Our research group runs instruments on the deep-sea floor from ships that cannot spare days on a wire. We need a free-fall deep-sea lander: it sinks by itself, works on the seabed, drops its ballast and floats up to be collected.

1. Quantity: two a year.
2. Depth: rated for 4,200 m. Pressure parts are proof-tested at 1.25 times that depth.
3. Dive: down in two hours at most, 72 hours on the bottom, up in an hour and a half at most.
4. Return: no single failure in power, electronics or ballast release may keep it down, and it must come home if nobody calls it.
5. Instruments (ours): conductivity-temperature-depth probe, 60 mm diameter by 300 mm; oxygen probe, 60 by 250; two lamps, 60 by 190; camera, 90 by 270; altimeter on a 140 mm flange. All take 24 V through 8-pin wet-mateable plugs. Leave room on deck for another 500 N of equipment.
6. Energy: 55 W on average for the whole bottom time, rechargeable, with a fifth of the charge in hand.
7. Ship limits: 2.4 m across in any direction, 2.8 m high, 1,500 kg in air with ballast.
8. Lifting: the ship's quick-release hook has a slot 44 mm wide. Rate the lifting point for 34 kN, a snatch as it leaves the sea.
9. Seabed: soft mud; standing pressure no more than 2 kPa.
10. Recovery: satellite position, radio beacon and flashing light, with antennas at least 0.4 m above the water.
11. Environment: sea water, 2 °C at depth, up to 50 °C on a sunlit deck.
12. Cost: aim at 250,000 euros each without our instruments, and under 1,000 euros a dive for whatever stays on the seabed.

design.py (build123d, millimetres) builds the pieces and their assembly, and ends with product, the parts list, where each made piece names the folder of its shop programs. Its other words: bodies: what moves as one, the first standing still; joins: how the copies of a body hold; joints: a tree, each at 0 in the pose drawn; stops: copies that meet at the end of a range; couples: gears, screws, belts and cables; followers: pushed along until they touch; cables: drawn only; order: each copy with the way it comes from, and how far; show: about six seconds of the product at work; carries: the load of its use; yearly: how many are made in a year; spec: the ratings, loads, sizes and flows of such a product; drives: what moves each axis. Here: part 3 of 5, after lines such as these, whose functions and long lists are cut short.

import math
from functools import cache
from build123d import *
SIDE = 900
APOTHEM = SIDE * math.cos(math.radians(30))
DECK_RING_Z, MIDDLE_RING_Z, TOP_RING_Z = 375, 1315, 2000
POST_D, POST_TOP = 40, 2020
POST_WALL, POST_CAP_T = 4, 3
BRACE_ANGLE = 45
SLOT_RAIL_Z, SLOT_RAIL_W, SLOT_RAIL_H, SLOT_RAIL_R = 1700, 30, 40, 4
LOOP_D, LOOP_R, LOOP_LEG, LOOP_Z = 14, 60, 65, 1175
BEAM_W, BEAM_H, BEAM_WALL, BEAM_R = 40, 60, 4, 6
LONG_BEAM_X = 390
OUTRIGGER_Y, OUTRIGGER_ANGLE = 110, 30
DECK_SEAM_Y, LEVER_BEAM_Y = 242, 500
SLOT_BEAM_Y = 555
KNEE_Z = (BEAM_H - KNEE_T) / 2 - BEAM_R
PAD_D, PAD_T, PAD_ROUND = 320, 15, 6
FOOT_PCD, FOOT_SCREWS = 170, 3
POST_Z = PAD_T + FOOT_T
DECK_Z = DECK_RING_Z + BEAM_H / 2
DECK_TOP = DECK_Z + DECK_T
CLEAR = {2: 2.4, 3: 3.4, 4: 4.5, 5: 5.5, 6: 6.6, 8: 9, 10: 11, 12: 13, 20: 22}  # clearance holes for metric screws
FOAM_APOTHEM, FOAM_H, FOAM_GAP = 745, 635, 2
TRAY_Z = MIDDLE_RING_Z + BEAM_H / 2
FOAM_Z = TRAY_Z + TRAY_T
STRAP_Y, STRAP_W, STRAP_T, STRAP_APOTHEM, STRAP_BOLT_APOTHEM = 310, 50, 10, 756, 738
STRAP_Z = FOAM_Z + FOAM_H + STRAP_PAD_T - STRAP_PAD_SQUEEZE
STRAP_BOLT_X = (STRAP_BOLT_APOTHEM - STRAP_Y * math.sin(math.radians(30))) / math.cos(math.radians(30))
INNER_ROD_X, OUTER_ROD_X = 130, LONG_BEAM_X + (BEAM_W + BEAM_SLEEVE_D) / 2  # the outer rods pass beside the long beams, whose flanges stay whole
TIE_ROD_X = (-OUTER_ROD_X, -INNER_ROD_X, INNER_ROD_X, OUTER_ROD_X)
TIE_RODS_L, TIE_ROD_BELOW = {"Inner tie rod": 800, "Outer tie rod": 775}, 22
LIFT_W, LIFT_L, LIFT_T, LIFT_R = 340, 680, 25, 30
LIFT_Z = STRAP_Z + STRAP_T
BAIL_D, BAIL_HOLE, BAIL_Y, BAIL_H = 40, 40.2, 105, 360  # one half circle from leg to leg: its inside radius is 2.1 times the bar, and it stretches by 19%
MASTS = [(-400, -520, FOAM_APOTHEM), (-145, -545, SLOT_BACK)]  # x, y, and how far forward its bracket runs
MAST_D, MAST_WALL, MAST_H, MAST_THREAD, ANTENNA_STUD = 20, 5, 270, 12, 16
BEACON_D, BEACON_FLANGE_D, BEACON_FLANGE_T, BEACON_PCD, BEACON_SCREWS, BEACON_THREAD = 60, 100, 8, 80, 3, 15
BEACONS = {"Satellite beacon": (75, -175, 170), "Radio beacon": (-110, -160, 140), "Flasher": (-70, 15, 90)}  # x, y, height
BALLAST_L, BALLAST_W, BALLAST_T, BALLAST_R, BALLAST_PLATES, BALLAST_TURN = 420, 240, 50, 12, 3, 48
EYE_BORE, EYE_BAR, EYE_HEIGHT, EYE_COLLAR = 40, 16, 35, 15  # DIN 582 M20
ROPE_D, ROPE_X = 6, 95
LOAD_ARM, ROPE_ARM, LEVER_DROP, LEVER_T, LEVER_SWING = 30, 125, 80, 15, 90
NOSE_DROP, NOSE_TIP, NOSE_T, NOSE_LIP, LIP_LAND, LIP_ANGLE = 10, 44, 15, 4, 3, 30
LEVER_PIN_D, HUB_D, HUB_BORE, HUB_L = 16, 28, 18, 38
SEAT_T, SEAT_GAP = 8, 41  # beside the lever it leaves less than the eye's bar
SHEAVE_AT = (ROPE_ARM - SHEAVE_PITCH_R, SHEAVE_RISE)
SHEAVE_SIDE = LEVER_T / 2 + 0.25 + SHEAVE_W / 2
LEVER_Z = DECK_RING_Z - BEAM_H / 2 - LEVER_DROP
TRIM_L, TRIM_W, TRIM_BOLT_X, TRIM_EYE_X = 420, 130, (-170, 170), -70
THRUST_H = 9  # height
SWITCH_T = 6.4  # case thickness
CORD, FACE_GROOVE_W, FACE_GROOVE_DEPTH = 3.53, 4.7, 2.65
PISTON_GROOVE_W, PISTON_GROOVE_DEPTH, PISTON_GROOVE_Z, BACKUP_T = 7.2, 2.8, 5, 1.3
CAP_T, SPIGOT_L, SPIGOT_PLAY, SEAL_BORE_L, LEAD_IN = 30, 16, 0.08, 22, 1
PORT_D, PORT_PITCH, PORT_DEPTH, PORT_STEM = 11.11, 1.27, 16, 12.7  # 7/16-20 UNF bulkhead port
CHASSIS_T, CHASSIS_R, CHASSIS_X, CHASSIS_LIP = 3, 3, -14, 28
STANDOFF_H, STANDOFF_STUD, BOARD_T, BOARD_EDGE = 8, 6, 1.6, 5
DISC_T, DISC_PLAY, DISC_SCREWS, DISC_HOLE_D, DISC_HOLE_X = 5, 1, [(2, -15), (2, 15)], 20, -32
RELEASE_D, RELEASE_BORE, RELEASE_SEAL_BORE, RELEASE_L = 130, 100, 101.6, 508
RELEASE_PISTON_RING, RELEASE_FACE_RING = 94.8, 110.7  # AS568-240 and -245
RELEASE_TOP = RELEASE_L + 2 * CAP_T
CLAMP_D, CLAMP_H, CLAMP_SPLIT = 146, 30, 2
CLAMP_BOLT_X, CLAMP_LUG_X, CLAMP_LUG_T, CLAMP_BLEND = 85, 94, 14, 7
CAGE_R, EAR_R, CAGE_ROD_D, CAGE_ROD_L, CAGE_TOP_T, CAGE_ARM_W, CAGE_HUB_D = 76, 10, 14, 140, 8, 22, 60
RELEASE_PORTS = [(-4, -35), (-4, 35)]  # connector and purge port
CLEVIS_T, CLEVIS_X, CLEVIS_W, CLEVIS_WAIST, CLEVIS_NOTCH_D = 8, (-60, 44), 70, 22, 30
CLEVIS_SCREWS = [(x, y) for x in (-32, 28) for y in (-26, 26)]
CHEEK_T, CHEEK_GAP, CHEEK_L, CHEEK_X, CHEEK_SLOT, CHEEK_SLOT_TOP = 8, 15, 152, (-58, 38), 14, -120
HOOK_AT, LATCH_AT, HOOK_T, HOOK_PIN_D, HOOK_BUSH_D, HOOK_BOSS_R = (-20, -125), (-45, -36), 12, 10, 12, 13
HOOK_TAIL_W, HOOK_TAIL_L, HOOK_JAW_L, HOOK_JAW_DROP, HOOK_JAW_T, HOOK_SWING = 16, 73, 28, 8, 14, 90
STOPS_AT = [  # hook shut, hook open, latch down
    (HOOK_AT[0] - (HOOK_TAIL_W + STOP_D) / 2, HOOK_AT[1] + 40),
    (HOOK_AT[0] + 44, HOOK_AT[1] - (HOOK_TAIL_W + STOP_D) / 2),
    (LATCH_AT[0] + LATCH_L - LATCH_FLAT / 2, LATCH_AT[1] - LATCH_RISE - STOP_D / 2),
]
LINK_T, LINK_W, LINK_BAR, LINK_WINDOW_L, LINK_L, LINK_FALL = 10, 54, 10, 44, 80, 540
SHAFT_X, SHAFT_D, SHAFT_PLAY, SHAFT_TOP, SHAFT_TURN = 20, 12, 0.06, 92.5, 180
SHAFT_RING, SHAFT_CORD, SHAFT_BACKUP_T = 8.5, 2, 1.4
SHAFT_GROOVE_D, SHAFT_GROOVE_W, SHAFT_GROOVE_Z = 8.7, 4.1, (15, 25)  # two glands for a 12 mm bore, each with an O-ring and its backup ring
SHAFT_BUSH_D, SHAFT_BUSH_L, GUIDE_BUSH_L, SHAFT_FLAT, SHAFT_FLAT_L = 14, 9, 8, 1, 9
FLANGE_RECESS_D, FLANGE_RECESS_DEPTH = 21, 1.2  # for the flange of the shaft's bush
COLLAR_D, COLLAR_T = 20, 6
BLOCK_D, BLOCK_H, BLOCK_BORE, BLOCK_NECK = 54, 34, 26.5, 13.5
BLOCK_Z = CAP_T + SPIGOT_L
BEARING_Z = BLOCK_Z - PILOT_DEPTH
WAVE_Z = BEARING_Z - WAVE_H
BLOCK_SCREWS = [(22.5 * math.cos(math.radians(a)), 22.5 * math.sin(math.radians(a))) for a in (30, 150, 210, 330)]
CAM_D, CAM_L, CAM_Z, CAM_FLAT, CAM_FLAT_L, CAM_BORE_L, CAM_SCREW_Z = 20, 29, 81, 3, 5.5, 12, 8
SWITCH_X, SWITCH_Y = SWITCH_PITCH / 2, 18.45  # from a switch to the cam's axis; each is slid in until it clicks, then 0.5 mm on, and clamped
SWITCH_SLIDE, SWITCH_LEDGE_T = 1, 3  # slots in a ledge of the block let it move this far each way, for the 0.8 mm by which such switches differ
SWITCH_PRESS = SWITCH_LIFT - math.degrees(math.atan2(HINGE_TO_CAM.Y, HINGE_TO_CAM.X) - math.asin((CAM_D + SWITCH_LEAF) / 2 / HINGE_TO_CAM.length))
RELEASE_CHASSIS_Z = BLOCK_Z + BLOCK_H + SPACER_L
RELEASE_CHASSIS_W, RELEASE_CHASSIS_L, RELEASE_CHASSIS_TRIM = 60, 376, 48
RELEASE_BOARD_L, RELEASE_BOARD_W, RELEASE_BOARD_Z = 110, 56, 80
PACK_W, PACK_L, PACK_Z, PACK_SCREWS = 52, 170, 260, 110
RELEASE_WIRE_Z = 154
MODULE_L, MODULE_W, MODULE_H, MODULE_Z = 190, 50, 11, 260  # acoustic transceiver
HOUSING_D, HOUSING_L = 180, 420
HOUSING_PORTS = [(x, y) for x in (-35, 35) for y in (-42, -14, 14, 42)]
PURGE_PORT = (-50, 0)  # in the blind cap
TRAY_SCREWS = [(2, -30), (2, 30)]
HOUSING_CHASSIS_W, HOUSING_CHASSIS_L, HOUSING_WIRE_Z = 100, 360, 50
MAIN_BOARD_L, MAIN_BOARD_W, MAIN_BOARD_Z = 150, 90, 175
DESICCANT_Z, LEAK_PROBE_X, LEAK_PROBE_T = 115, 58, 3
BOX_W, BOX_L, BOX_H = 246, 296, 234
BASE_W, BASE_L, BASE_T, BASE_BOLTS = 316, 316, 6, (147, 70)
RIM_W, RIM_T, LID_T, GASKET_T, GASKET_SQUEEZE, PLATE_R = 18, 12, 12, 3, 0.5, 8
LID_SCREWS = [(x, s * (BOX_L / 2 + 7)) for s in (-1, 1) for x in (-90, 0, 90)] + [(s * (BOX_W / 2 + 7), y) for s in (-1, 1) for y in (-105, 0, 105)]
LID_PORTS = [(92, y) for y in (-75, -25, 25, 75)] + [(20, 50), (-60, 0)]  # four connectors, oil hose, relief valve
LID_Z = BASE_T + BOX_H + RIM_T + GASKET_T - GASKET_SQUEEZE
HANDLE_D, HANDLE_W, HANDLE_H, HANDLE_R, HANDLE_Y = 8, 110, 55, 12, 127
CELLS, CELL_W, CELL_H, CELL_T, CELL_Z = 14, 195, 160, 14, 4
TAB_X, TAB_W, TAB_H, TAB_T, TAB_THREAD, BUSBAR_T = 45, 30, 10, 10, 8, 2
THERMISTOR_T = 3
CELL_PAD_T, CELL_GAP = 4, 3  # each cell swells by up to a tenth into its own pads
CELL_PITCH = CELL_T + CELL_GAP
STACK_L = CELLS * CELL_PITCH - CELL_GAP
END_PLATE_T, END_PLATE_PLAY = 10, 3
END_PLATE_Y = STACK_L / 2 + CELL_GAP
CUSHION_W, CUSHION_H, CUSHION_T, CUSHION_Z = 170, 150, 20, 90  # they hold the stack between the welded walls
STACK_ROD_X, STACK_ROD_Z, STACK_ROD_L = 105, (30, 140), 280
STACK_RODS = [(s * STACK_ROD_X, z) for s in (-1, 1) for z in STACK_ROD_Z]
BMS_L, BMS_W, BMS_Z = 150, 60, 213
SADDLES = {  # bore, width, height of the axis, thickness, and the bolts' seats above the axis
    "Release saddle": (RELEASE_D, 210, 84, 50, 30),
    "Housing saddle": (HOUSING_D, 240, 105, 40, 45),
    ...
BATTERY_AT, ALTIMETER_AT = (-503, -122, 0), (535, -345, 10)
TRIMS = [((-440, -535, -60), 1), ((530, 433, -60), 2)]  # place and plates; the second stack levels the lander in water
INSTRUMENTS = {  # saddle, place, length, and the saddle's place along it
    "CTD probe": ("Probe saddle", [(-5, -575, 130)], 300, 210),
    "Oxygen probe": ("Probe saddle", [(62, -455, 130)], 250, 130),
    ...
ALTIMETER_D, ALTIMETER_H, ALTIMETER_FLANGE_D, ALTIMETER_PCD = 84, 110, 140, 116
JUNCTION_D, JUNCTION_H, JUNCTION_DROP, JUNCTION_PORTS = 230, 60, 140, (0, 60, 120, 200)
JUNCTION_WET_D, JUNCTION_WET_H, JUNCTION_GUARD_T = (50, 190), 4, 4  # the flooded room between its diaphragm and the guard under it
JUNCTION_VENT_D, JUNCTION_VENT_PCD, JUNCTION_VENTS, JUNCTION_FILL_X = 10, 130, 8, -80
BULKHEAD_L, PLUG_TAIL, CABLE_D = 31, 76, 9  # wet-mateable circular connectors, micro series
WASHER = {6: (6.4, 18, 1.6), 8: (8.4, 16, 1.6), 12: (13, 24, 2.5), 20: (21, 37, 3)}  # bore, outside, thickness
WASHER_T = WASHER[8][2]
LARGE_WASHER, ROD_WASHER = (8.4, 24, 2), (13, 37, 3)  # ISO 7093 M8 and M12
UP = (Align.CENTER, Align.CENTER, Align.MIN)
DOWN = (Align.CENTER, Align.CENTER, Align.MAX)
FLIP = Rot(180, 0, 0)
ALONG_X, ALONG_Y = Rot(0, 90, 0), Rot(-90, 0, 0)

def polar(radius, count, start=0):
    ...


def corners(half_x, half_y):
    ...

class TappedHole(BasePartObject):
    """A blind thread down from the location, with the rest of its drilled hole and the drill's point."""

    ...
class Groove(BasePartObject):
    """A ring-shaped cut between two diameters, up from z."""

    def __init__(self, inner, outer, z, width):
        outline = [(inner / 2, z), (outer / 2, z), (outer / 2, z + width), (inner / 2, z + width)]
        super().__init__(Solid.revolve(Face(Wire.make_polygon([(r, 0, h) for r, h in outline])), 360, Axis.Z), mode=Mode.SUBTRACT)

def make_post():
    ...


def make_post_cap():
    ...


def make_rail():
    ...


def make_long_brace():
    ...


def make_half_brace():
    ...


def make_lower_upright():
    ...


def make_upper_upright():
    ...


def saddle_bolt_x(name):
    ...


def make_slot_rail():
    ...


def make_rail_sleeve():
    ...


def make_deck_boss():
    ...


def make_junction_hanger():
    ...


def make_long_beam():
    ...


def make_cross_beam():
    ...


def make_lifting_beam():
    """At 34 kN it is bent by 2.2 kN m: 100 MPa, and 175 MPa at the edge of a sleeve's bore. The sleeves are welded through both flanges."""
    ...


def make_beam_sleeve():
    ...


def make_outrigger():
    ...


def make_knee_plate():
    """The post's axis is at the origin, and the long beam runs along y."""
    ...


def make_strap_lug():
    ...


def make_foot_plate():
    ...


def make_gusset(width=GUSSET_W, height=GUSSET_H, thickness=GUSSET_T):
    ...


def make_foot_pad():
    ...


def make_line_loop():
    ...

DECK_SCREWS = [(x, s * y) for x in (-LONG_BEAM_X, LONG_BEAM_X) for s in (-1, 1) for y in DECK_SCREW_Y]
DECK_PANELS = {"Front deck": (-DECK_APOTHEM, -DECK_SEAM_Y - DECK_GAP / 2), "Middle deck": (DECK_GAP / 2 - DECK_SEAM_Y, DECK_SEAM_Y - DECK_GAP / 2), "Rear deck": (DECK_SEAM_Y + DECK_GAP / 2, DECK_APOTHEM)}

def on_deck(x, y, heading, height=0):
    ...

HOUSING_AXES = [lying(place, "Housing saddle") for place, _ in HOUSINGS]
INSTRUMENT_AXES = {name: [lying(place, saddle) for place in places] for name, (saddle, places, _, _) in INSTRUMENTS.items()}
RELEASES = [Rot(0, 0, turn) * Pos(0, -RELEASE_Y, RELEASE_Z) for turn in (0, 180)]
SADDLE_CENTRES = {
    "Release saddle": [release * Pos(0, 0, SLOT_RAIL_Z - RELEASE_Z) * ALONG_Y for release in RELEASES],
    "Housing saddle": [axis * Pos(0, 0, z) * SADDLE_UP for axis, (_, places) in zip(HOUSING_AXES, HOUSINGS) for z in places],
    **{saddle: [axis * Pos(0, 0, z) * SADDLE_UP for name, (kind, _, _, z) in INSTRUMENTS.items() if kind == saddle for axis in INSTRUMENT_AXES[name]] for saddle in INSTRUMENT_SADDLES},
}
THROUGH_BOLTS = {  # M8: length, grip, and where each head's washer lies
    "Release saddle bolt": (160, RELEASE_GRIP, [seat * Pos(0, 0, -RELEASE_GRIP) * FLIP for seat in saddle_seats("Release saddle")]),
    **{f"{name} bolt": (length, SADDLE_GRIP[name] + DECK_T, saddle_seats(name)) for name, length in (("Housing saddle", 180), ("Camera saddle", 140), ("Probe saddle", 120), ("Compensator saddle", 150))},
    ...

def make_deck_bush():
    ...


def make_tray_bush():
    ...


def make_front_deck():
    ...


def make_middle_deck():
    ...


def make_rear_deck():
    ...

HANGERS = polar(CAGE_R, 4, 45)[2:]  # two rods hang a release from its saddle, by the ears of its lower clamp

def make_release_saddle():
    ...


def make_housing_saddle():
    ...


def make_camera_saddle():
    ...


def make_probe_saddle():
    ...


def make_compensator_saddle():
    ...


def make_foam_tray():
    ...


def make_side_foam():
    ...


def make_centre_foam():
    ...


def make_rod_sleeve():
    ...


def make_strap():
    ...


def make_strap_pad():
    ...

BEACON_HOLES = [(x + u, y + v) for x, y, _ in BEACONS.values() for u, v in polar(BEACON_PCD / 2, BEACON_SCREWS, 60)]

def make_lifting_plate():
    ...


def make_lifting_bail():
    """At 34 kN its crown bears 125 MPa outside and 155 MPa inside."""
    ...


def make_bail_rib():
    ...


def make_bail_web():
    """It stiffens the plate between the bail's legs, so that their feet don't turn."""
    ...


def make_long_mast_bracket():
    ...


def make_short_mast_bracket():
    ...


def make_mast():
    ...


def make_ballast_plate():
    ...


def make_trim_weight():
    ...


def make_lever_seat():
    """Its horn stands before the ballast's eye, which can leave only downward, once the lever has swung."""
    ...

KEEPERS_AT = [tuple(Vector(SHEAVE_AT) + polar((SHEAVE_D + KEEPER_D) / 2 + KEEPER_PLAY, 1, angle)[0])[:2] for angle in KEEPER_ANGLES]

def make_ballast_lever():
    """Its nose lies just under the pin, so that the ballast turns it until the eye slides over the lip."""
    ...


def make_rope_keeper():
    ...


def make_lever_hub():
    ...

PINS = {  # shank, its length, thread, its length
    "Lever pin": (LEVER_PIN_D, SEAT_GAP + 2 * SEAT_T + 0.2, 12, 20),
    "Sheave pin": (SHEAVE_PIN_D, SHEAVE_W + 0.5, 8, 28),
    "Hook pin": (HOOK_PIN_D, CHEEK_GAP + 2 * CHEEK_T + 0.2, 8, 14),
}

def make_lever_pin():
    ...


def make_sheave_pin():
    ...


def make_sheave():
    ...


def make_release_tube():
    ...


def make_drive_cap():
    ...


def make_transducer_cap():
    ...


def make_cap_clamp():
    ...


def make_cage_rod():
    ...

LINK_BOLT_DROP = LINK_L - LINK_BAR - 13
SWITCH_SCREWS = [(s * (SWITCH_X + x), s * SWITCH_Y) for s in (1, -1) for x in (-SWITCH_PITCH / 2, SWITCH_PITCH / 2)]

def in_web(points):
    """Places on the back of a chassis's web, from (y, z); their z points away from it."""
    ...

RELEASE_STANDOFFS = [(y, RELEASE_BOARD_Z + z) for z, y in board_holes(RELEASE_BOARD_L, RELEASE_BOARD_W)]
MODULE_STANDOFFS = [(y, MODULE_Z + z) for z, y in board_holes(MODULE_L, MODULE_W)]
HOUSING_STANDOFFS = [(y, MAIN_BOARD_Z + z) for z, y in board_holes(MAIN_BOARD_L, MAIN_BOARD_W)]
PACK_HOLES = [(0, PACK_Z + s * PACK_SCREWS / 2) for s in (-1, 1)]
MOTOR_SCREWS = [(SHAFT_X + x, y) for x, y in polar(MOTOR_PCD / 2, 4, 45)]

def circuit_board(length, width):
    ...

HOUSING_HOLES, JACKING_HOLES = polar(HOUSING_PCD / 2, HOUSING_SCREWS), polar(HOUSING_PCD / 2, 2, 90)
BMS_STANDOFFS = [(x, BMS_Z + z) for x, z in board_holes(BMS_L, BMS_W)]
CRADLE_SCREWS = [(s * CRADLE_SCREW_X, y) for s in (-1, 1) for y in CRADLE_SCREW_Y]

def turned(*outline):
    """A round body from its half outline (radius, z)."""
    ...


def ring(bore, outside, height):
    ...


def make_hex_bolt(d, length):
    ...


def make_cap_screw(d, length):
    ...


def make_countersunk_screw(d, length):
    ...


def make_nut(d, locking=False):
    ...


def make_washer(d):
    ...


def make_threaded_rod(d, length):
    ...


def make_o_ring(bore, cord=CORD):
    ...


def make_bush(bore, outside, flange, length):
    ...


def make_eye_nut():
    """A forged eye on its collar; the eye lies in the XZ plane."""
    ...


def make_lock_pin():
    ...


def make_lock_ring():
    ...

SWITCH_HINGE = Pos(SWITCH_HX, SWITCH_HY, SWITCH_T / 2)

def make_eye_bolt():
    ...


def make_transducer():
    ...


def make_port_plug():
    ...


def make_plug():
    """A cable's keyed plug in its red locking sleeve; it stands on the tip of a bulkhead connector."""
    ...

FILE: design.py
def make_arming_plug():
    """A plug without a cable, which bridges two of its contacts."""
    return turned((0, 0), (8, 0), (8, -16), (12, -16), (12, 20), (10, 26), (0, 26))


def instrument(*outline):
    """A round instrument along z, with its connector pointing to -z."""
    return turned((0, -BULKHEAD_L), (8, -BULKHEAD_L), (8, -6), (10.5, -6), (10.5, 0), *outline)


def make_ctd_probe():
    length = INSTRUMENTS["CTD probe"][2]
    with BuildPart() as probe:
        add(instrument((28, 0), (30, 2), (30, length - 50), (28, length - 50), (28, length), (25, length), (25, length - 46), (8, length - 46), (8, length - 10), (0, length - 10)))
        with Locations(Pos(0, 0, length - 24) * ALONG_X, Pos(0, 0, length - 24) * ALONG_Y):
            with Locations((0, 0, -26), (0, 0, 26)):
                Cylinder(12, 14, mode=Mode.SUBTRACT)  # windows in the guard
    return probe.part


def make_oxygen_probe():
    length = INSTRUMENTS["Oxygen probe"][2]
    return instrument((28, 0), (30, 2), (30, length - 45), (18, length - 35), (18, length - 3), (15, length), (0, length))


def make_lamp():
    length = INSTRUMENTS["Lamp"][2]
    return instrument((28, 0), (30, 2), (30, length - 36), (38, length - 28), (38, length), (31, length), (31, length - 4), (0, length - 4))


def make_camera():
    length = INSTRUMENTS["Camera"][2]
    return instrument((43, 0), (45, 2), (45, length - 34), (52, length - 34), (52, length), (38, length), (34, length - 6), (0, length - 6))


def make_compensator():
    length = INSTRUMENTS["Compensator"][2]
    r = SADDLES["Compensator saddle"][0] / 2
    with BuildPart() as compensator:
        add(turned((0, 0), (r - 2, 0), (r, 2), (r, length - 24), (r + 5, length - 24), (r + 5, length), (6, length), (6, length + 40), (0, length + 40)))
        with Locations(FLIP):
            TappedHole(PORT_D, PORT_DEPTH, PORT_PITCH)  # oil port
    return compensator.part


def flanged_unit(flange, holes, bolt, *outline):
    with BuildPart() as unit:
        add(turned((0, 0), (flange / 2, 0), (flange / 2, BEACON_FLANGE_T), *outline))
        with Locations(*holes):
            Hole(CLEAR[bolt] / 2)
    return unit.part


def make_altimeter():
    r, top = ALTIMETER_D / 2, ALTIMETER_H
    return flanged_unit(ALTIMETER_FLANGE_D, polar(ALTIMETER_PCD / 2, 3), 8, (r, BEACON_FLANGE_T), (r, top - 4), (r - 4, top), (10.5, top), (10.5, top + 6), (8, top + 6), (8, top + BULKHEAD_L), (0, top + BULKHEAD_L))


def make_beacon(name):
    r, top = BEACON_D / 2, BEACONS[name][2]
    return flanged_unit(BEACON_FLANGE_D, polar(BEACON_PCD / 2, BEACON_SCREWS, 60), 6, (r, BEACON_FLANGE_T), (r, top - 30), (r + 3, top - 30), (r + 3, top - 6), (r - 3, top), (0, top))


def make_flasher_lens():
    with BuildPart() as lens:
        Cylinder(BEACON_D / 2 - 5, 60, align=UP)
        fillet(lens.edges().group_by(Axis.Z)[-1], 18)
    return lens.part


def make_satellite_antenna():
    with BuildPart() as antenna:
        add(turned((0, -ANTENNA_STUD), (MAST_THREAD / 2, -ANTENNA_STUD), (MAST_THREAD / 2, 0), (MAST_D / 2, 0), (MAST_D / 2, 30), (8, 36), (8, 180), (0, 180)))
        with Locations((0, 0, 195)):
            Sphere(23)
    return antenna.part


def make_whip_antenna():
    return turned((0, -ANTENNA_STUD), (MAST_THREAD / 2, -ANTENNA_STUD), (MAST_THREAD / 2, 0), (MAST_D / 2, 0), (MAST_D / 2, 30), (8, 36), (6, 215), (0, 215))


JUNCTION_SOCKETS = [Rot(0, 0, turn) * Pos(JUNCTION_D / 2, 0, -JUNCTION_H / 2) * ALONG_X for turn in JUNCTION_PORTS]


def make_junction_box():
    r = JUNCTION_D / 2
    with BuildPart() as box:
        add(turned((0, 0), (r - 3, 0), (r, -3), (r, -12), (r - 1, -13), (r, -14), (r, 3 - JUNCTION_H), (r - 3, -JUNCTION_H), (0, -JUNCTION_H)))
        Hole(CLEAR[12] / 2)  # sealed sleeve for its bolt
        Groove(*JUNCTION_WET_D, JUNCTION_GUARD_T - JUNCTION_H, JUNCTION_WET_H)
        with Locations((0, 0, -JUNCTION_H)):
            with PolarLocations(JUNCTION_VENT_PCD / 2, JUNCTION_VENTS):
                Hole(JUNCTION_VENT_D / 2, JUNCTION_GUARD_T)  # let the sea in, to the diaphragm
        with Locations((JUNCTION_FILL_X, 0)):
            add(make_port_plug())  # for filling and bleeding
        with Locations(*JUNCTION_SOCKETS):
            Cylinder(8, 2 * BULKHEAD_L)
    return box.part


def rigging_piece(*outline):
    """A round rigging part that hangs by a fork on a bolt along x, and ends in an eye."""
    with BuildPart() as piece:
        Box(LINK_T + 13, 20, 34, align=DOWN)
        Cylinder(10, LINK_T + 13, rotation=(0, 90, 0))
        Box(LINK_T + 1, 20, 36, mode=Mode.SUBTRACT)
        with Locations(ALONG_X):
            Hole(8.4 / 2)
        add(turned((0, -30), *outline, (0, outline[-1][1])))
        with Locations((0, 0, outline[-1][1] - 12)):
            Torus(13, 4, rotation=(0, 90, 0))
    return piece.part


RIGGING_L = 190


def make_turnbuckle():
    return rigging_piece((4, -30), (4, -55), (9, -60), (9, -160), (4, -165), (4, -RIGGING_L))


def make_burn_link():
    return rigging_piece((14, -30), (14, -90), (1, -90), (1, -130), (14, -130), (14, -182), (4, -182), (4, -RIGGING_L))


def make_cell():
    with BuildPart() as cell:
        with BuildSketch():
            RectangleRounded(CELL_W, CELL_H, 3)
        extrude(amount=CELL_T / 2, both=True)
        with Locations((-TAB_X, CELL_H / 2), (TAB_X, CELL_H / 2)):
            Box(TAB_W, TAB_H, TAB_T, align=(Align.CENTER, Align.MIN, Align.CENTER))  # terminal blocks
        with Locations(*[Pos(s * TAB_X, CELL_H / 2 + TAB_H) * ALONG_Y for s in (-1, 1)]):
            Hole(4 / 2, TAB_THREAD)  # M4
    return cell.part


def make_thermistor():
    with BuildPart() as thermistor:
        Box(16, 8, THERMISTOR_T, align=UP)
    return thermistor.part

def make_leak_probe():
    with BuildPart() as probe:
        Box(12, 24, LEAK_PROBE_T, align=UP)
    return probe.part


def make_recorder():
    with BuildPart() as recorder:
        add(circuit_board(MAIN_BOARD_L, MAIN_BOARD_W))
        with Locations((0, 0, BOARD_T)):
            Box(MAIN_BOARD_L - 30, MAIN_BOARD_W - 16, 22, align=UP)
    return recorder.part


def make_desiccant():
    with BuildPart() as bag:
        Box(70, 45, 12, align=UP)
        fillet(bag.edges().group_by(Axis.Z)[-1], 5)
    return bag.part


LAUNCH_PIN_D = 16
LAUNCH_PIN = Pos(0, 0, -(BAIL_D + LAUNCH_PIN_D) / 2) * ALONG_X


def make_launch_hook():
    """The ship's toggle hook; the bail's crown lies at the origin, along y."""
    with BuildPart() as hook:
        with BuildSketch(Plane.XZ) as outline:
            Polygon((-40, -62), (40, -62), (68, -20), (72, 150), (105, 205), (100, 222), (30, 222), (24, 270), (-24, 270), (-40, 195), (-68, 150), (-68, -20), align=None)
            fillet(outline.vertices(), 7)
            with Locations((0, -20)):
                SlotOverall(116, 44, rotation=90, mode=Mode.SUBTRACT)
        extrude(amount=14, both=True)
        with Locations((0, 0, 290)):
            Torus(28, 9, rotation=(0, 90, 0))  # shackle
        with Locations(LAUNCH_PIN):
            Hole((LAUNCH_PIN_D + 0.2) / 2)
    return hook.part


def make_launch_pin():
    with BuildPart() as pin:
        with Locations(LAUNCH_PIN):
            Cylinder(LAUNCH_PIN_D / 2, 130)
    return pin.part


# ======== Where each copy lies

CORNERS = [Rot(0, 0, 60 * k) * Pos(SIDE, 0, 0) for k in range(6)]  # x points outward
BAYS = [Rot(0, 0, 60 * k) * Pos(0, -APOTHEM, 0) for k in range(6)]  # the first is the front; x runs along the rail
SLOT_BAYS, BRACED_BAYS = [BAYS[0], BAYS[3]], [BAYS[5], BAYS[2]]
HALVES = [Rot(0, 0, 180), Rot(0, 0, 0)]  # front and rear
GRID_LEVELS = {DECK_RING_Z: (DECK_SEAM_Y, LEVER_BEAM_Y), MIDDLE_RING_Z: (SLOT_BEAM_Y,)}
BRACE_CENTRE = Pos(0, 0, (DECK_RING_Z + MIDDLE_RING_Z) / 2)
STAND, UPRIGHT = Rot(90, 0, 0), Rot(0, -90, 0)  # a flat piece's y points up; a tube's x points up
LEVERS = [Pos(ROPE_X, 0, 0) * Rot(0, 0, turn) * Pos(SHEAVE_SIDE, -LEVER_BEAM_Y, LEVER_Z) * Rot(0, 0, -90) * STAND for turn in (0, 180)]  # front and rear
EYE_SAG = EYE_BORE / 2 - math.sqrt((EYE_BORE / 2) ** 2 - (LEVER_T / 2) ** 2)
BALLAST_TOPS = [lever * Pos(LOAD_ARM, EYE_SAG - NOSE_DROP - EYE_BORE / 2 - EYE_HEIGHT) * Rot(-90, 0, 0) * Rot(0, 0, 90) for lever in LEVERS]
BALLAST_H = BALLAST_PLATES * BALLAST_T
TIE_RODS = [Pos(x, s * STRAP_Y, 0) for s in (-1, 1) for x in TIE_ROD_X]
STRAP_ENDS = [Pos(x, y, STRAP_Z) * Rot(0, 0, math.copysign(90 - math.copysign(60, x), y)) for x, y in corners(STRAP_BOLT_X, STRAP_Y)]  # x points at the rail
BAIL_FEET = [Pos(0, s * BAIL_Y, LIFT_Z + LIFT_T) for s in (-1, 1)]
ROD_SEATS = [rod * Pos(0, 0, LIFT_Z + (LIFT_T if abs(rod.position.X) == INNER_ROD_X else 0)) for rod in TIE_RODS] + [rod * Pos(0, 0, TRAY_Z - BEAM_H) * FLIP for rod in TIE_RODS]
BOLT_SEATS = [(seat, grip) for _, grip, seats in THROUGH_BOLTS.values() for seat in seats]
MAST_FEET = [Pos(x, y, LIFT_Z) for x, y, _ in MASTS]
BATTERY = on_deck(*BATTERY_AT)
JUNCTION = Pos(INNER_ROD_X, -SLOT_BEAM_Y, TRAY_Z - BEAM_H - JUNCTION_DROP)

AT = {
    "Post": [corner * Pos(0, 0, POST_Z) for corner in CORNERS],
    "Post cap": [corner * Pos(0, 0, POST_TOP - POST_CAP_T) for corner in CORNERS],
    "Rail": [bay * Pos(0, 0, z) for z in (DECK_RING_Z, MIDDLE_RING_Z, TOP_RING_Z) for bay in BAYS],
    "Long brace": [bay * BRACE_CENTRE * Rot(0, 0, 180) * Rot(0, -BRACE_ANGLE, 0) for bay in BRACED_BAYS],
    "Half brace": [bay * BRACE_CENTRE * Rot(0, turn - BRACE_ANGLE, 0) for turn in (180, 0) for bay in BRACED_BAYS],
    "Lower upright": [bay * BRACE_CENTRE * UPRIGHT for bay in SLOT_BAYS],
    "Upper upright": [bay * Pos(0, 0, MIDDLE_RING_Z) * UPRIGHT for bay in SLOT_BAYS],
    "Slot rail": [bay * Pos(0, 0, SLOT_RAIL_Z) for bay in SLOT_BAYS],
    "Rail sleeve": [bay * Pos(s * saddle_bolt_x("Release saddle"), 0, SLOT_RAIL_Z) * ALONG_Y for bay in SLOT_BAYS for s in (-1, 1)],
    "Deck boss": [Pos(x, y, z) for z in (DECK_Z, TRAY_Z) for x, y in DECK_SCREWS],
    "Long beam": [Pos(s * LONG_BEAM_X, 0, z) * Rot(0, 0, 90) for z in GRID_LEVELS for s in (1, -1)],
    "Cross beam": [Pos(0, s * y, z) for z, places in GRID_LEVELS.items() for y in places for s in (-1, 1)],
    "Lifting beam": [Pos(0, s * STRAP_Y, MIDDLE_RING_Z) for s in (-1, 1)],
    "Beam sleeve": [Pos(x, y, MIDDLE_RING_Z) for across in (INNER_ROD_X, OUTER_ROD_X) for x, y in corners(across, STRAP_Y)],
    "Outrigger": [Pos(0, 0, z) * Rot(0, 0, turn) * Rot(over, 0, 0) * Pos(LONG_BEAM_X + BEAM_W / 2, OUTRIGGER_Y) * Rot(0, 0, OUTRIGGER_ANGLE) for z in GRID_LEVELS for turn in (0, 180) for over in (180, 0)],
    "Knee plate": [Pos(0, 0, z) * Rot(0, over, turn) * Pos(SIDE / 2, -APOTHEM, s * KNEE_Z) for z in GRID_LEVELS for turn in (0, 180) for over in (0, 180) for s in (-1, 1)],
    "Strap lug": STRAP_ENDS,
    "Foot plate": [corner * Pos(0, 0, PAD_T) for corner in CORNERS],
    "Gusset": [corner * Pos(-POST_D / 2, 0, POST_Z) * Rot(0, 0, 180) * STAND for corner in CORNERS],
    "Line loop": [corner * Pos(POST_D / 2, 0, LOOP_Z) for corner in CORNERS[1::2]],
    "Lever seat": [lever * Pos(0, 0, z) for lever in LEVERS for z in (SEAT_GAP / 2, -SEAT_GAP / 2 - SEAT_T)],
    "Foot pad": CORNERS,
    "Pad screw": [corner * Pos(x, y, 0) * FLIP for corner in CORNERS for x, y in polar(FOOT_PCD / 2, FOOT_SCREWS)],
    **{name: [Pos(0, 0, DECK_Z)] for name in DECK_PANELS},
    **dict.fromkeys(("Deck bush", "Deck screw"), [Pos(x, y, DECK_TOP) for x, y in DECK_SCREWS]),
    **SADDLE_CENTRES,
    **{name: [seat * Pos(0, 0, WASHER_T) for seat in seats] for name, (_, _, seats) in THROUGH_BOLTS.items()},
    "Head washer": [seat for seat, _ in BOLT_SEATS],
    "Nut washer": [seat * Pos(0, 0, -grip) * FLIP for seat, grip in BOLT_SEATS],
    "Lock nut": [seat * Pos(0, 0, -grip - LARGE_WASHER[2]) * FLIP for seat, grip in BOLT_SEATS],
    **INSTRUMENT_AXES,
    "Altimeter": [on_deck(*ALTIMETER_AT)],
    "Trim weight": [on_deck(*place, k * BALLAST_T) for place, plates in TRIMS for k in range(plates)],
    "Trim eye": [on_deck(*place, plates * BALLAST_T) * Pos(TRIM_EYE_X, 0) for place, plates in TRIMS],
    "Junction box": [JUNCTION],
    "Junction hanger": [JUNCTION],
    "Junction washer": [JUNCTION * Pos(0, 0, -JUNCTION_H) * FLIP],
    "Junction bolt": [JUNCTION * Pos(0, 0, -JUNCTION_H - WASHER[12][2]) * FLIP],
    "Foam tray": [half * Pos(0, 0, TRAY_Z) for half in HALVES],
    **dict.fromkeys(("Tray bush", "Tray screw"), [Pos(x, y, FOAM_Z) for x, y in DECK_SCREWS]),
    "Side foam": [half * over for half in HALVES for over in (Pos(0, 0, FOAM_Z), Pos(0, 0, FOAM_Z + FOAM_H) * Rot(0, 180, 0))],
    "Centre foam": [half * Pos(0, 0, FOAM_Z) for half in HALVES],
    "Rod sleeve": [rod * Pos(0, 0, TRAY_Z) for rod in TIE_RODS],
    "Strap pad": [half * Pos(0, 0, FOAM_Z + FOAM_H) for half in HALVES],
    "Strap": [half * Pos(0, 0, STRAP_Z) for half in HALVES],
    "Strap washer": [end * Pos(0, 0, STRAP_T) for end in STRAP_ENDS],
    "Strap bolt": [end * Pos(0, 0, STRAP_T + WASHER_T) for end in STRAP_ENDS],
    **dict.fromkeys(("Lock pin", "Lock pin ring"), [half * Pos(0, SLOT_BEAM_Y, TRAY_Z - BEAM_H) * FLIP for half in HALVES]),  # stowed at chest height, as between dives: with both there, the levers are free
    **{
        name: [Pos(x, y, TRAY_Z - BEAM_H - TIE_ROD_BELOW + length) for x, y in corners(across, STRAP_Y)]
        for (name, length), across in zip(TIE_RODS_L.items(), (INNER_ROD_X, OUTER_ROD_X))
    },
    "Rod washer": ROD_SEATS,
    "Rod nut": [seat * Pos(0, 0, ROD_WASHER[2]) for seat in ROD_SEATS],
    "Lifting plate": [Pos(0, 0, LIFT_Z)],
    "Lifting bail": [Pos(0, 0, LIFT_Z) * Rot(0, 0, 90)],
    "Bail web": [Pos(0, 0, LIFT_Z + LIFT_T) * Rot(0, 0, 90) * STAND],
    "Bail rib": [foot * half * Pos(BAIL_D / 2, 0) * STAND for foot in BAIL_FEET for half in HALVES],
    "Long mast bracket": [Pos(MASTS[0][0], -STRAP_Y - STRAP_W / 2, STRAP_Z)],
    "Short mast bracket": [Pos(MASTS[1][0], -STRAP_Y - STRAP_W / 2, STRAP_Z)],
    "Mast": MAST_FEET,
    "Satellite antenna": [MAST_FEET[0] * Pos(0, 0, MAST_H)],
    "Whip antenna": [MAST_FEET[1] * Pos(0, 0, MAST_H)],
    **{name: [Pos(x, y, LIFT_Z + LIFT_T)] for name, (x, y, _) in BEACONS.items()},
    "Flasher lens": [Pos(0, 0, LIFT_Z + LIFT_T) * Pos(*BEACONS["Flasher"])],
    "Beacon screw": [Pos(x, y, LIFT_Z + LIFT_T + BEACON_FLANGE_T) for x, y in BEACON_HOLES],
    "Launch hook": [Pos(0, 0, LIFT_Z + BAIL_H)],
    "Launch hook pin": [Pos(0, 0, LIFT_Z + BAIL_H)],
}


def fit_out(units, places):
    """The same pieces in each of several units."""
    for name, own in places.items():
        AT[name] = AT.get(name, []) + [unit * place for unit in units for place in own]


LEVER_PIN_END = Pos(0, 0, SEAT_GAP / 2 + SEAT_T - PINS["Lever pin"][1]) * FLIP
fit_out(LEVERS, {
    "Ballast lever": [Pos()],
    "Lever hub": [Pos()],
    "Rope keeper": [Pos(x, y, -LEVER_T / 2) for x, y in KEEPERS_AT],
    "Lever bush": [side * Pos(0, 0, HUB_L / 2) for side in (Pos(), FLIP)],
    "Lever pin": [Pos(0, 0, SEAT_GAP / 2 + SEAT_T)],
    "Lever washer": [LEVER_PIN_END],
    "Lever nut": [LEVER_PIN_END * Pos(0, 0, WASHER[12][2])],
    "Sheave": [Pos(*SHEAVE_AT, SHEAVE_SIDE)],
    "Sheave pin": [Pos(*SHEAVE_AT, LEVER_T / 2 + PINS["Sheave pin"][1])],
    "Sheave nut": [Pos(*SHEAVE_AT, -LEVER_T / 2) * FLIP],
})
fit_out(BALLAST_TOPS, {
    "Ballast plate": [Pos(0, 0, -BALLAST_T * (k + 1)) * Rot(0, 0, BALLAST_TURN) for k in range(BALLAST_PLATES)],
    "Ballast washer": [Pos(0, 0, -BALLAST_H) * FLIP],
    "Ballast bolt": [Pos(0, 0, -BALLAST_H - WASHER[20][2]) * FLIP],
    "Ballast eye": [Pos()],
})


def seals(kind, caps):
    """The rings of each cap: a face ring, and a piston ring between two backup rings."""
    return {
        f"{kind} face ring": [cap * Pos(0, 0, -FACE_GROOVE_DEPTH / 2) for cap in caps],
        f"{kind} piston ring": [cap * Pos(0, 0, PISTON_GROOVE_Z + PISTON_GROOVE_W / 2) for cap in caps],
        f"{kind} backup ring": [cap * Pos(0, 0, PISTON_GROOVE_Z + z) for cap in caps for z in (0, PISTON_GROOVE_W - BACKUP_T)],
    }


RELEASE_CAPS = [Pos(0, 0, CAP_T), Pos(0, 0, CAP_T + RELEASE_L) * FLIP]
CLAMP_JOINTS = [Pos(0, 0, CAP_T), Pos(0, 0, CAP_T + RELEASE_L)]
CAGE_FEET = [CLAMP_JOINTS[1] * Pos(x, y, CLAMP_H / 2) for x, y in polar(CAGE_R, 4, 45)]
HANGER_FEET = [CLAMP_JOINTS[0] * Pos(x, y, CLAMP_H / 2) for x, y in HANGERS]
CAGE_TOP = CLAMP_JOINTS[1] * Pos(0, 0, CLAMP_H / 2 + CAGE_ROD_L)
PIVOTS = [STAND * Pos(*HOOK_AT), STAND * Pos(*LATCH_AT)]
HOOK_PIN_END = Pos(0, 0, CHEEK_GAP / 2 + CHEEK_T - PINS["Hook pin"][1]) * FLIP
LINK = Pos(0, 0, HOOK_AT[1] - HOOK_JAW_DROP)
LINK_BOLT = LINK * Pos(0, 0, -LINK_BOLT_DROP)
SHAFT = Pos(SHAFT_X, 0, 0)
THRUST_BEARINGS = [SHAFT * Pos(0, 0, BEARING_Z), SHAFT * Pos(0, 0, BEARING_Z + 2 * THRUST_H + COLLAR_T) * FLIP]
SWITCHES = [SHAFT * Rot(0, 0, turn) * Pos(-SWITCH_X, -SWITCH_Y, BLOCK_Z + BLOCK_H) for turn in (180, 0)]
RELEASE_CHASSIS = Pos(0, 0, RELEASE_CHASSIS_Z)
MOTOR = RELEASE_CHASSIS * SHAFT * Pos(0, 0, CHASSIS_T) * FLIP
PANEL_SOCKET = RELEASE_CHASSIS * Pos(DISC_HOLE_X, 0, RELEASE_CHASSIS_L + DISC_T)
ON_STANDOFF, ON_BOARD = Pos(0, 0, STANDOFF_H), Pos(0, 0, STANDOFF_H + BOARD_T)
fit_out(RELEASES, {
    "Release tube": [Pos(0, 0, CAP_T)],
    "Drive cap": RELEASE_CAPS[:1],
    "Transducer cap": RELEASE_CAPS[1:],
    **seals("Release", RELEASE_CAPS),
    "Cap clamp": [joint * half for joint in CLAMP_JOINTS for half in HALVES],
    "Clamp bolt": [joint * half * Pos(-CLAMP_BOLT_X, CLAMP_SPLIT / 2 + CLAMP_LUG_T, 0) * ALONG_Y for joint in CLAMP_JOINTS for half in HALVES],
    "Transducer": [Pos(0, 0, RELEASE_TOP)],
    "Cage rod": HANGER_FEET + CAGE_FEET,
    "Cage foot screw": [foot * Pos(0, 0, -CLAMP_H) * FLIP for foot in HANGER_FEET + CAGE_FEET],
    "Hanger washer": [foot * Pos(0, 0, CAGE_ROD_L + SADDLES["Release saddle"][3]) for foot in HANGER_FEET],
    "Hanger screw": [foot * Pos(0, 0, CAGE_ROD_L + SADDLES["Release saddle"][3] + WASHER_T) for foot in HANGER_FEET],
    "Cage top": [CAGE_TOP],
    "Cage eye": [CAGE_TOP * Pos(0, 0, CAGE_TOP_T) * Rot(0, 0, 90)],
    "Cage eye nut": [CAGE_TOP * FLIP],
    "Cage top screw": [foot * Pos(0, 0, CAGE_ROD_L + CAGE_TOP_T) for foot in CAGE_FEET],
    "Release connector": [Pos(*RELEASE_PORTS[0]) * FLIP],
    "Purge plug": [Pos(*RELEASE_PORTS[1]) * FLIP],
    "Clevis base": [Pos(0, 0, -CLEVIS_T)],
    "Clevis screw": [Pos(x, y, -CLEVIS_T) * FLIP for x, y in CLEVIS_SCREWS],
    "Clevis cheek": [STAND * Pos(0, 0, z) for z in (CHEEK_GAP / 2, -CHEEK_GAP / 2 - CHEEK_T)],
    "Stop pin": [STAND * Pos(x, y) for x, y in STOPS_AT],
    "Release hook": PIVOTS[:1],
    "Release latch": PIVOTS[1:],
    "Hook bush": [PIVOTS[0] * side * Pos(0, 0, HOOK_T / 2) for side in (Pos(), FLIP)],
    "Latch bush": [PIVOTS[1] * side * Pos(0, 0, HOOK_T / 2) for side in (Pos(), FLIP)],
    "Hook pin": [pivot * Pos(0, 0, CHEEK_GAP / 2 + CHEEK_T) for pivot in PIVOTS],
    "Hook washer": [pivot * HOOK_PIN_END for pivot in PIVOTS],
    "Hook nut": [pivot * HOOK_PIN_END * Pos(0, 0, WASHER_T) for pivot in PIVOTS],
    "Release link": [LINK * Rot(0, 0, 90) * STAND],
    "Link bolt": [LINK_BOLT * ALONG_X * Pos(0, 0, (LINK_T + 13) / 2)],
    "Link nut": [LINK_BOLT * ALONG_X * FLIP * Pos(0, 0, (LINK_T + 13) / 2)],
    "Release shaft": [SHAFT],
    "Shaft bush": [SHAFT * Pos(0, 0, FLANGE_RECESS_DEPTH) * FLIP],
    "Guide bush": [SHAFT * Pos(0, 0, WAVE_Z - GUIDE_BUSH_L)],
    "Wave washer": [SHAFT * Pos(0, 0, WAVE_Z)],
    "Shaft ring": [SHAFT * Pos(0, 0, z + (SHAFT_GROOVE_W - SHAFT_BACKUP_T) / 2) for z in SHAFT_GROOVE_Z],
    "Shaft backup ring": [SHAFT * Pos(0, 0, z + SHAFT_GROOVE_W - SHAFT_BACKUP_T) for z in SHAFT_GROOVE_Z],
    "Thrust housing washer": THRUST_BEARINGS,
    "Thrust balls": THRUST_BEARINGS,
    "Thrust shaft washer": THRUST_BEARINGS,
    "Bearing block": [SHAFT * Pos(0, 0, BLOCK_Z)],
    "Motor spacer": [SHAFT * Pos(x, y, BLOCK_Z + BLOCK_H) for x, y in BLOCK_SCREWS],
    "Block screw": [SHAFT * Pos(x, y, RELEASE_CHASSIS_Z + CHASSIS_T) for x, y in BLOCK_SCREWS],
    "Cam coupler": [SHAFT * Pos(0, 0, CAM_Z)],
    "Shaft set screw": [SHAFT * Pos(SHAFT_D / 2 - SHAFT_FLAT + 5, 0, CAM_Z + CAM_SCREW_Z) * ALONG_X],
    "Switch case": SWITCHES,
    "Switch terminals": SWITCHES,
    "Switch lever": [SWITCHES[0], SWITCHES[1] * SWITCH_HINGE * Rot(0, 0, -SWITCH_PRESS) * SWITCH_HINGE.inverse()],
    "Nut strip": [switch * Pos(0, 0, -SWITCH_LEDGE_T) for switch in SWITCHES],
    "Switch screw": [SHAFT * Pos(x, y, BLOCK_Z + BLOCK_H + SWITCH_T) for x, y in SWITCH_SCREWS],
    "Release chassis": [RELEASE_CHASSIS],
    "Gearbox": [MOTOR],
    "Motor": [MOTOR],
    "Motor shaft": [MOTOR],
    "Motor screw": [RELEASE_CHASSIS * Pos(x, y) * FLIP for x, y in MOTOR_SCREWS],
    "Release standoff": [RELEASE_CHASSIS * place for place in in_web(RELEASE_STANDOFFS)],
    "Release grommet": [RELEASE_CHASSIS * in_web([(0, RELEASE_WIRE_Z)])[0]],
    "Release board": [RELEASE_CHASSIS * in_web([(0, RELEASE_BOARD_Z)])[0] * ON_STANDOFF],
    "Release board screw": [RELEASE_CHASSIS * place * ON_BOARD for place in in_web(RELEASE_STANDOFFS)],
    "Release cells": [RELEASE_CHASSIS * Pos(CHASSIS_X + PACK_W / 2, 0, PACK_Z)],
    "Pack screw": [RELEASE_CHASSIS * place for place in in_web(PACK_HOLES)],
    "Transceiver standoff": [RELEASE_CHASSIS * place for place in in_web(MODULE_STANDOFFS)],
    "Transceiver": [RELEASE_CHASSIS * in_web([(0, MODULE_Z)])[0] * ON_STANDOFF],
    "Transceiver screw": [RELEASE_CHASSIS * place * ON_BOARD for place in in_web(MODULE_STANDOFFS)],
    "Transducer socket": [PANEL_SOCKET],
    "Transducer plug": [PANEL_SOCKET],
    "Release disc": [RELEASE_CHASSIS * Pos(0, 0, RELEASE_CHASSIS_L)],
    "Release disc screw": [RELEASE_CHASSIS * Pos(x, y, RELEASE_CHASSIS_L + DISC_T) for x, y in DISC_SCREWS],
})
fit_out(RELEASES[:1], {"Turnbuckle": [LINK_BOLT]})
fit_out(RELEASES[1:], {"Corrodible link": [LINK_BOLT]})

HOUSING_CAPS = [Pos(), Pos(0, 0, HOUSING_L) * FLIP]
PORTS = [Pos(x, y, -CAP_T) * FLIP for x, y in HOUSING_PORTS]
HOUSING_CHASSIS = Pos(0, 0, SPIGOT_L)
MAIN_BOARD = HOUSING_CHASSIS * in_web([(0, MAIN_BOARD_Z)])[0] * ON_STANDOFF
fit_out(HOUSING_AXES, {
    "Housing tube": [Pos()],
    "Connector cap": HOUSING_CAPS[:1],
    "Blind cap": HOUSING_CAPS[1:],
    **seals("Housing", HOUSING_CAPS),
    "Cap screw": [cap * Pos(x, y, -CAP_T) * FLIP for cap in HOUSING_CAPS for x, y in HOUSING_HOLES],
    "Housing connector": PORTS[:5] + PORTS[7:],
    "Housing purge plug": [HOUSING_CAPS[1] * Pos(*PURGE_PORT, -CAP_T) * FLIP],
    "Housing chassis": [HOUSING_CHASSIS],
    "Chassis screw": [HOUSING_CHASSIS * Pos(x, y, CHASSIS_T) for x, y in TRAY_SCREWS],
    "Housing standoff": [HOUSING_CHASSIS * place for place in in_web(HOUSING_STANDOFFS)],
    "Housing grommet": [HOUSING_CHASSIS * in_web([(0, HOUSING_WIRE_Z)])[0]],
    "Housing board screw": [HOUSING_CHASSIS * place * ON_BOARD for place in in_web(HOUSING_STANDOFFS)],
    "Desiccant": [HOUSING_CHASSIS * Pos(CHASSIS_X, 0, DESICCANT_Z) * ALONG_X],
    "Housing disc": [HOUSING_CHASSIS * Pos(0, 0, HOUSING_CHASSIS_L)],
    "Housing disc screw": [HOUSING_CHASSIS * Pos(x, y, HOUSING_CHASSIS_L + DISC_T) for x, y in DISC_SCREWS],
})
fit_out(HOUSING_AXES[:1], {
    "Controller board": [MAIN_BOARD],
    "Arming connector": PORTS[5:6],
    "Arming plug": [PORTS[5] * Pos(0, 0, BULKHEAD_L)],
    "Pressure sensor": PORTS[6:7],
    "Leak probe": [Pos(LEAK_PROBE_X, 0, SPIGOT_L)],  # at the lowest place
    "Reserve cells": [HOUSING_CHASSIS * Pos(CHASSIS_X + PACK_W / 2, 0, PACK_Z)],
    "Reserve screw": [HOUSING_CHASSIS * place for place in in_web(PACK_HOLES)],
})
fit_out(HOUSING_AXES[1:], {"Video recorder": [MAIN_BOARD], "Blanking plug": PORTS[5:7]})

STACK = Pos(0, 0, BASE_T + CELL_Z + CELL_H / 2) * STAND  # z runs along the stack, toward the front
CELL_PLACES = [(k - (CELLS - 1) / 2) * CELL_PITCH for k in range(CELLS)]
TAB_TOP = BASE_T + CELL_Z + CELL_H + TAB_H
END_PLATES = [Pos(0, 0, BASE_T) * half * Pos(0, -END_PLATE_Y) * STAND for half in HALVES[::-1]]  # z points outward
LID = Pos(0, 0, LID_Z + LID_T)
fit_out([BATTERY], {
    "Battery base": [Pos()],
    "Battery wall": [half * Pos(0, 0, BASE_T) for half in HALVES[::-1]],
    "Battery rim": [Pos(0, 0, BASE_T + BOX_H)],
    "Battery gasket": [Pos(0, 0, BASE_T + BOX_H + RIM_T)],
    "Battery lid": [Pos(0, 0, LID_Z)],
    "Battery handle": [LID * Pos(0, s * HANDLE_Y) for s in (-1, 1)],
    "Lid screw": [LID * Pos(x, y) for x, y in LID_SCREWS],
    "Battery connector": [LID * Pos(x, y) for x, y in LID_PORTS[:4]],
    "Hose nipple": [LID * Pos(*LID_PORTS[4])],
    "Relief valve": [LID * Pos(*LID_PORTS[5])],
    "Cradle floor": [Pos(0, 0, BASE_T)],
    "Cradle side": [half * Pos(0, 0, BASE_T + CELL_Z) for half in HALVES],
    "Cradle screw": [Pos(x, y, BASE_T) * FLIP for x, y in CRADLE_SCREWS],
    "Cell": [STACK * Pos(0, 0, z) * Rot(0, 180 * (k // 2 % 2), 0) for k, z in enumerate(CELL_PLACES)],
    "Cell pad": [STACK * Pos(0, 0, (k - CELLS / 2) * CELL_PITCH) for k in range(CELLS + 1)],
    "Thermistor": [Pos(0, -CELL_PLACES[CELLS // 2], TAB_TOP - TAB_H)],
    "Busbar": [Pos(TAB_X * (-1) ** k, -CELL_PLACES[2 * k] - 1.5 * CELL_PITCH, TAB_TOP) for k in range(CELLS // 2 - 1)],
    "End busbar": [Pos(-s * TAB_X, s * (STACK_L / 2 - CELL_T - CELL_GAP / 2), TAB_TOP) for s in (1, -1)],
    "Terminal screw": [Pos(s * TAB_X, -z, TAB_TOP + BUSBAR_T) for z in CELL_PLACES for s in (-1, 1)],
    "End plate": END_PLATES,
    "Stack cushion": [plate * Pos(0, CUSHION_Z, END_PLATE_T + CUSHION_T / 2) for plate in END_PLATES],
    "Stack rod": [Pos(x, -STACK_ROD_L / 2, BASE_T + z) * STAND for x, z in STACK_RODS],
    "Stack washer": [plate * Pos(x, z, END_PLATE_T) for plate in END_PLATES for x, z in STACK_RODS],
    "Stack nut": [plate * Pos(x, z, END_PLATE_T + WASHER[6][2]) for plate in END_PLATES for x, z in STACK_RODS],
    "Battery standoff": [END_PLATES[1] * Pos(x, z) * FLIP for x, z in BMS_STANDOFFS],
    "Battery board": [END_PLATES[1] * Pos(0, BMS_Z) * Rot(0, 180, 0) * ON_STANDOFF],
    "Battery board screw": [END_PLATES[1] * Pos(x, z) * FLIP * ON_BOARD for x, z in BMS_STANDOFFS],
})

AT["Hose nipple"] += [axis * FLIP for axis in INSTRUMENT_AXES["Compensator"]]
AT["Hose end"] = AT["Hose nipple"]

SOCKETS = {
    "battery": AT["Battery connector"],
    "controller": AT["Housing connector"][:6],
    "recorder": AT["Housing connector"][6:],
    "release": AT["Release connector"],
    "junction": [JUNCTION * socket for socket in JUNCTION_SOCKETS],
    "altimeter": [on_deck(*ALTIMETER_AT, ALTIMETER_H)],
    **{name: [axis * FLIP for axis in INSTRUMENT_AXES[name]] for name in ("CTD probe", "Oxygen probe", "Lamp", "Camera")},
}
AT["Plug"] = [socket * Pos(0, 0, BULKHEAD_L) for sockets in SOCKETS.values() for socket in sockets]


def copies(name, piece):
    return [place * piece for place in AT[name]]


if __name__ == "__main__":
    assembly = Compound(children=[
        *copies("Post", make_post()),  # Post
        *copies("Post cap", make_post_cap()),  # Post cap
        *copies("Rail sleeve", make_rail_sleeve()),  # Rail sleeve
        *copies("Deck boss", make_deck_boss()),  # Deck boss
        *copies("Junction hanger", make_junction_hanger()),  # Junction hanger
        *copies("Rail", make_rail()),  # Rail
        *copies("Long brace", make_long_brace()),  # Long brace

        *copies("Half brace", make_half_brace()),  # Half brace
        *copies("Lower upright", make_lower_upright()),  # Lower upright
        *copies("Upper upright", make_upper_upright()),  # Upper upright
        *copies("Slot rail", make_slot_rail()),  # Slot rail
        *copies("Long beam", make_long_beam()),  # Long beam
        *copies("Cross beam", make_cross_beam()),  # Cross beam
        *copies("Lifting beam", make_lifting_beam()),  # Lifting beam
        *copies("Beam sleeve", make_beam_sleeve()),  # Beam sleeve
        *copies("Outrigger", make_outrigger()),  # Outrigger
        *copies("Knee plate", make_knee_plate()),  # Knee plate
        *copies("Strap lug", make_strap_lug()),  # Strap lug
        *copies("Foot plate", make_foot_plate()),  # Foot plate
        *copies("Gusset", make_gusset()),  # Gusset
        *copies("Line loop", make_line_loop()),  # Line loop
        *copies("Lever seat", make_lever_seat()),  # Lever seat
        *copies("Foot pad", make_foot_pad()),  # Foot pad
        *copies("Pad screw", make_countersunk_screw(8, 25)),  # Pad screw
        *copies("Front deck", make_front_deck()),  # Front deck
        *copies("Middle deck", make_middle_deck()),  # Middle deck
        *copies("Rear deck", make_rear_deck()),  # Rear deck
        *copies("Deck bush", make_deck_bush()),  # Deck bush
        *copies("Deck screw", make_countersunk_screw(8, 25)),  # Deck screw
        *copies("Release saddle", make_release_saddle()),  # Release saddle
        *copies("Housing saddle", make_housing_saddle()),  # Housing saddle
        *copies("Camera saddle", make_camera_saddle()),  # Camera saddle
        *copies("Probe saddle", make_probe_saddle()),  # Probe saddle
        *copies("Compensator saddle", make_compensator_saddle()),  # Compensator saddle
        *copies("Release saddle bolt", make_hex_bolt(8, THROUGH_BOLTS["Release saddle bolt"][0])),  # Release saddle bolt
        *copies("Housing saddle bolt", make_hex_bolt(8, THROUGH_BOLTS["Housing saddle bolt"][0])),  # Housing saddle bolt
        *copies("Camera saddle bolt", make_hex_bolt(8, THROUGH_BOLTS["Camera saddle bolt"][0])),  # Camera saddle bolt
        *copies("Probe saddle bolt", make_hex_bolt(8, THROUGH_BOLTS["Probe saddle bolt"][0])),  # Probe saddle bolt
        *copies("Compensator saddle bolt", make_hex_bolt(8, THROUGH_BOLTS["Compensator saddle bolt"][0])),  # Compensator saddle bolt
        *copies("Battery bolt", make_hex_bolt(8, THROUGH_BOLTS["Battery bolt"][0])),  # Battery bolt
        *copies("Altimeter bolt", make_hex_bolt(8, THROUGH_BOLTS["Altimeter bolt"][0])),  # Altimeter bolt
        *copies("Trim bolt", make_hex_bolt(8, THROUGH_BOLTS["Trim bolt"][0])),  # Trim bolt
        *copies("Long trim bolt", make_hex_bolt(8, THROUGH_BOLTS["Long trim bolt"][0])),  # Long trim bolt
        *copies("Head washer", make_washer(8)),  # Head washer
        *copies("Nut washer", ring(*LARGE_WASHER)),  # Nut washer
        *copies("Lock nut", make_nut(8, locking=True)),  # Lock nut
        *copies("CTD probe", make_ctd_probe()),  # CTD probe
        *copies("Oxygen probe", make_oxygen_probe()),  # Oxygen probe
        *copies("Lamp", make_lamp()),  # Lamp
        *copies("Camera", make_camera()),  # Camera
        *copies("Compensator", make_compensator()),  # Compensator
        *copies("Altimeter", make_altimeter()),  # Altimeter
        *copies("Trim weight", make_trim_weight()),  # Trim weight
        *copies("Trim eye", make_eye_bolt()),  # Trim eye
        *copies("Junction box", make_junction_box()),  # Junction box
        *copies("Junction washer", make_washer(12)),  # Junction washer
        *copies("Junction bolt", make_hex_bolt(12, 80)),  # Junction bolt
        *copies("Plug", make_plug()),  # Plug
        *copies("Foam tray", make_foam_tray()),  # Foam tray
        *copies("Side foam", make_side_foam()),  # Side foam
        *copies("Centre foam", make_centre_foam()),  # Centre foam
        *copies("Rod sleeve", make_rod_sleeve()),  # Rod sleeve
        *copies("Strap pad", make_strap_pad()),  # Strap pad
        *copies("Strap", make_strap()),  # Strap
        *copies("Strap washer", make_washer(8)),  # Strap washer
        *copies("Strap bolt", make_hex_bolt(8, 20)),  # Strap bolt
        *copies("Tray bush", make_tray_bush()),  # Tray bush
        *copies("Tray screw", make_countersunk_screw(8, 20)),  # Tray screw
        *copies("Inner tie rod", make_threaded_rod(12, TIE_RODS_L["Inner tie rod"])),  # Inner tie rod
        *copies("Outer tie rod", make_threaded_rod(12, TIE_RODS_L["Outer tie rod"])),  # Outer tie rod
        *copies("Rod washer", ring(*ROD_WASHER)),  # Rod washer
        *copies("Rod nut", make_nut(12, locking=True)),  # Rod nut
        *copies("Lifting plate", make_lifting_plate()),  # Lifting plate
        *copies("Lifting bail", make_lifting_bail()),  # Lifting bail
        *copies("Bail web", make_bail_web()),  # Bail web
        *copies("Bail rib", make_bail_rib()),  # Bail rib
        *copies("Long mast bracket", make_long_mast_bracket()),  # Long mast bracket
        *copies("Short mast bracket", make_short_mast_bracket()),  # Short mast bracket
        *copies("Mast", make_mast()),  # Mast
        *copies("Satellite antenna", make_satellite_antenna()),  # Satellite antenna
        *copies("Whip antenna", make_whip_antenna()),  # Whip antenna
        *copies("Satellite beacon", make_beacon("Satellite beacon")),  # Satellite beacon
        *copies("Radio beacon", make_beacon("Radio beacon")),  # Radio beacon
        *copies("Flasher", make_beacon("Flasher")),  # Flasher
        *copies("Flasher lens", make_flasher_lens()),  # Flasher lens
        *copies("Beacon screw", make_cap_screw(6, 20)),  # Beacon screw
        *copies("Launch hook", make_launch_hook()),  # Launch hook
        *copies("Launch hook pin", make_launch_pin()),  # Launch hook pin
        *copies("Ballast lever", make_ballast_lever()),  # Ballast lever
        *copies("Lever hub", make_lever_hub()),  # Lever hub
        *copies("Rope keeper", make_rope_keeper()),  # Rope keeper
        *copies("Lever bush", make_bush(LEVER_PIN_D, HUB_BORE, 24, 17)),  # Lever bush
        *copies("Lever pin", make_lever_pin()),  # Lever pin
        *copies("Lever washer", make_washer(12)),  # Lever washer
        *copies("Lever nut", make_nut(12, locking=True)),  # Lever nut
        *copies("Sheave", make_sheave()),  # Sheave
        *copies("Sheave pin", make_sheave_pin()),  # Sheave pin
        *copies("Sheave nut", make_nut(8, locking=True)),  # Sheave nut
        *copies("Lock pin", make_lock_pin()),  # Lock pin
        *copies("Lock pin ring", make_lock_ring()),  # Lock pin ring
        *copies("Ballast plate", make_ballast_plate()),  # Ballast plate
        *copies("Ballast washer", make_washer(20)),  # Ballast washer
        *copies("Ballast bolt", make_hex_bolt(20, 170)),  # Ballast bolt
        *copies("Ballast eye", make_eye_nut()),  # Ballast eye
        *copies("Release tube", make_release_tube()),  # Release tube
        *copies("Drive cap", make_drive_cap()),  # Drive cap
        *copies("Transducer cap", make_transducer_cap()),  # Transducer cap
        *copies("Release face ring", make_o_ring(RELEASE_FACE_RING)),  # Release face ring
        *copies("Release piston ring", make_o_ring(RELEASE_PISTON_RING)),  # Release piston ring
        *copies("Release backup ring", ring(RELEASE_SEAL_BORE - 2 * PISTON_GROOVE_DEPTH, RELEASE_SEAL_BORE, BACKUP_T)),  # Release backup ring
        *copies("Cap clamp", make_cap_clamp()),  # Cap clamp
        *copies("Clamp bolt", make_hex_bolt(8, 50)),  # Clamp bolt
        *copies("Transducer", make_transducer()),  # Transducer
        *copies("Cage rod", make_cage_rod()),  # Cage rod
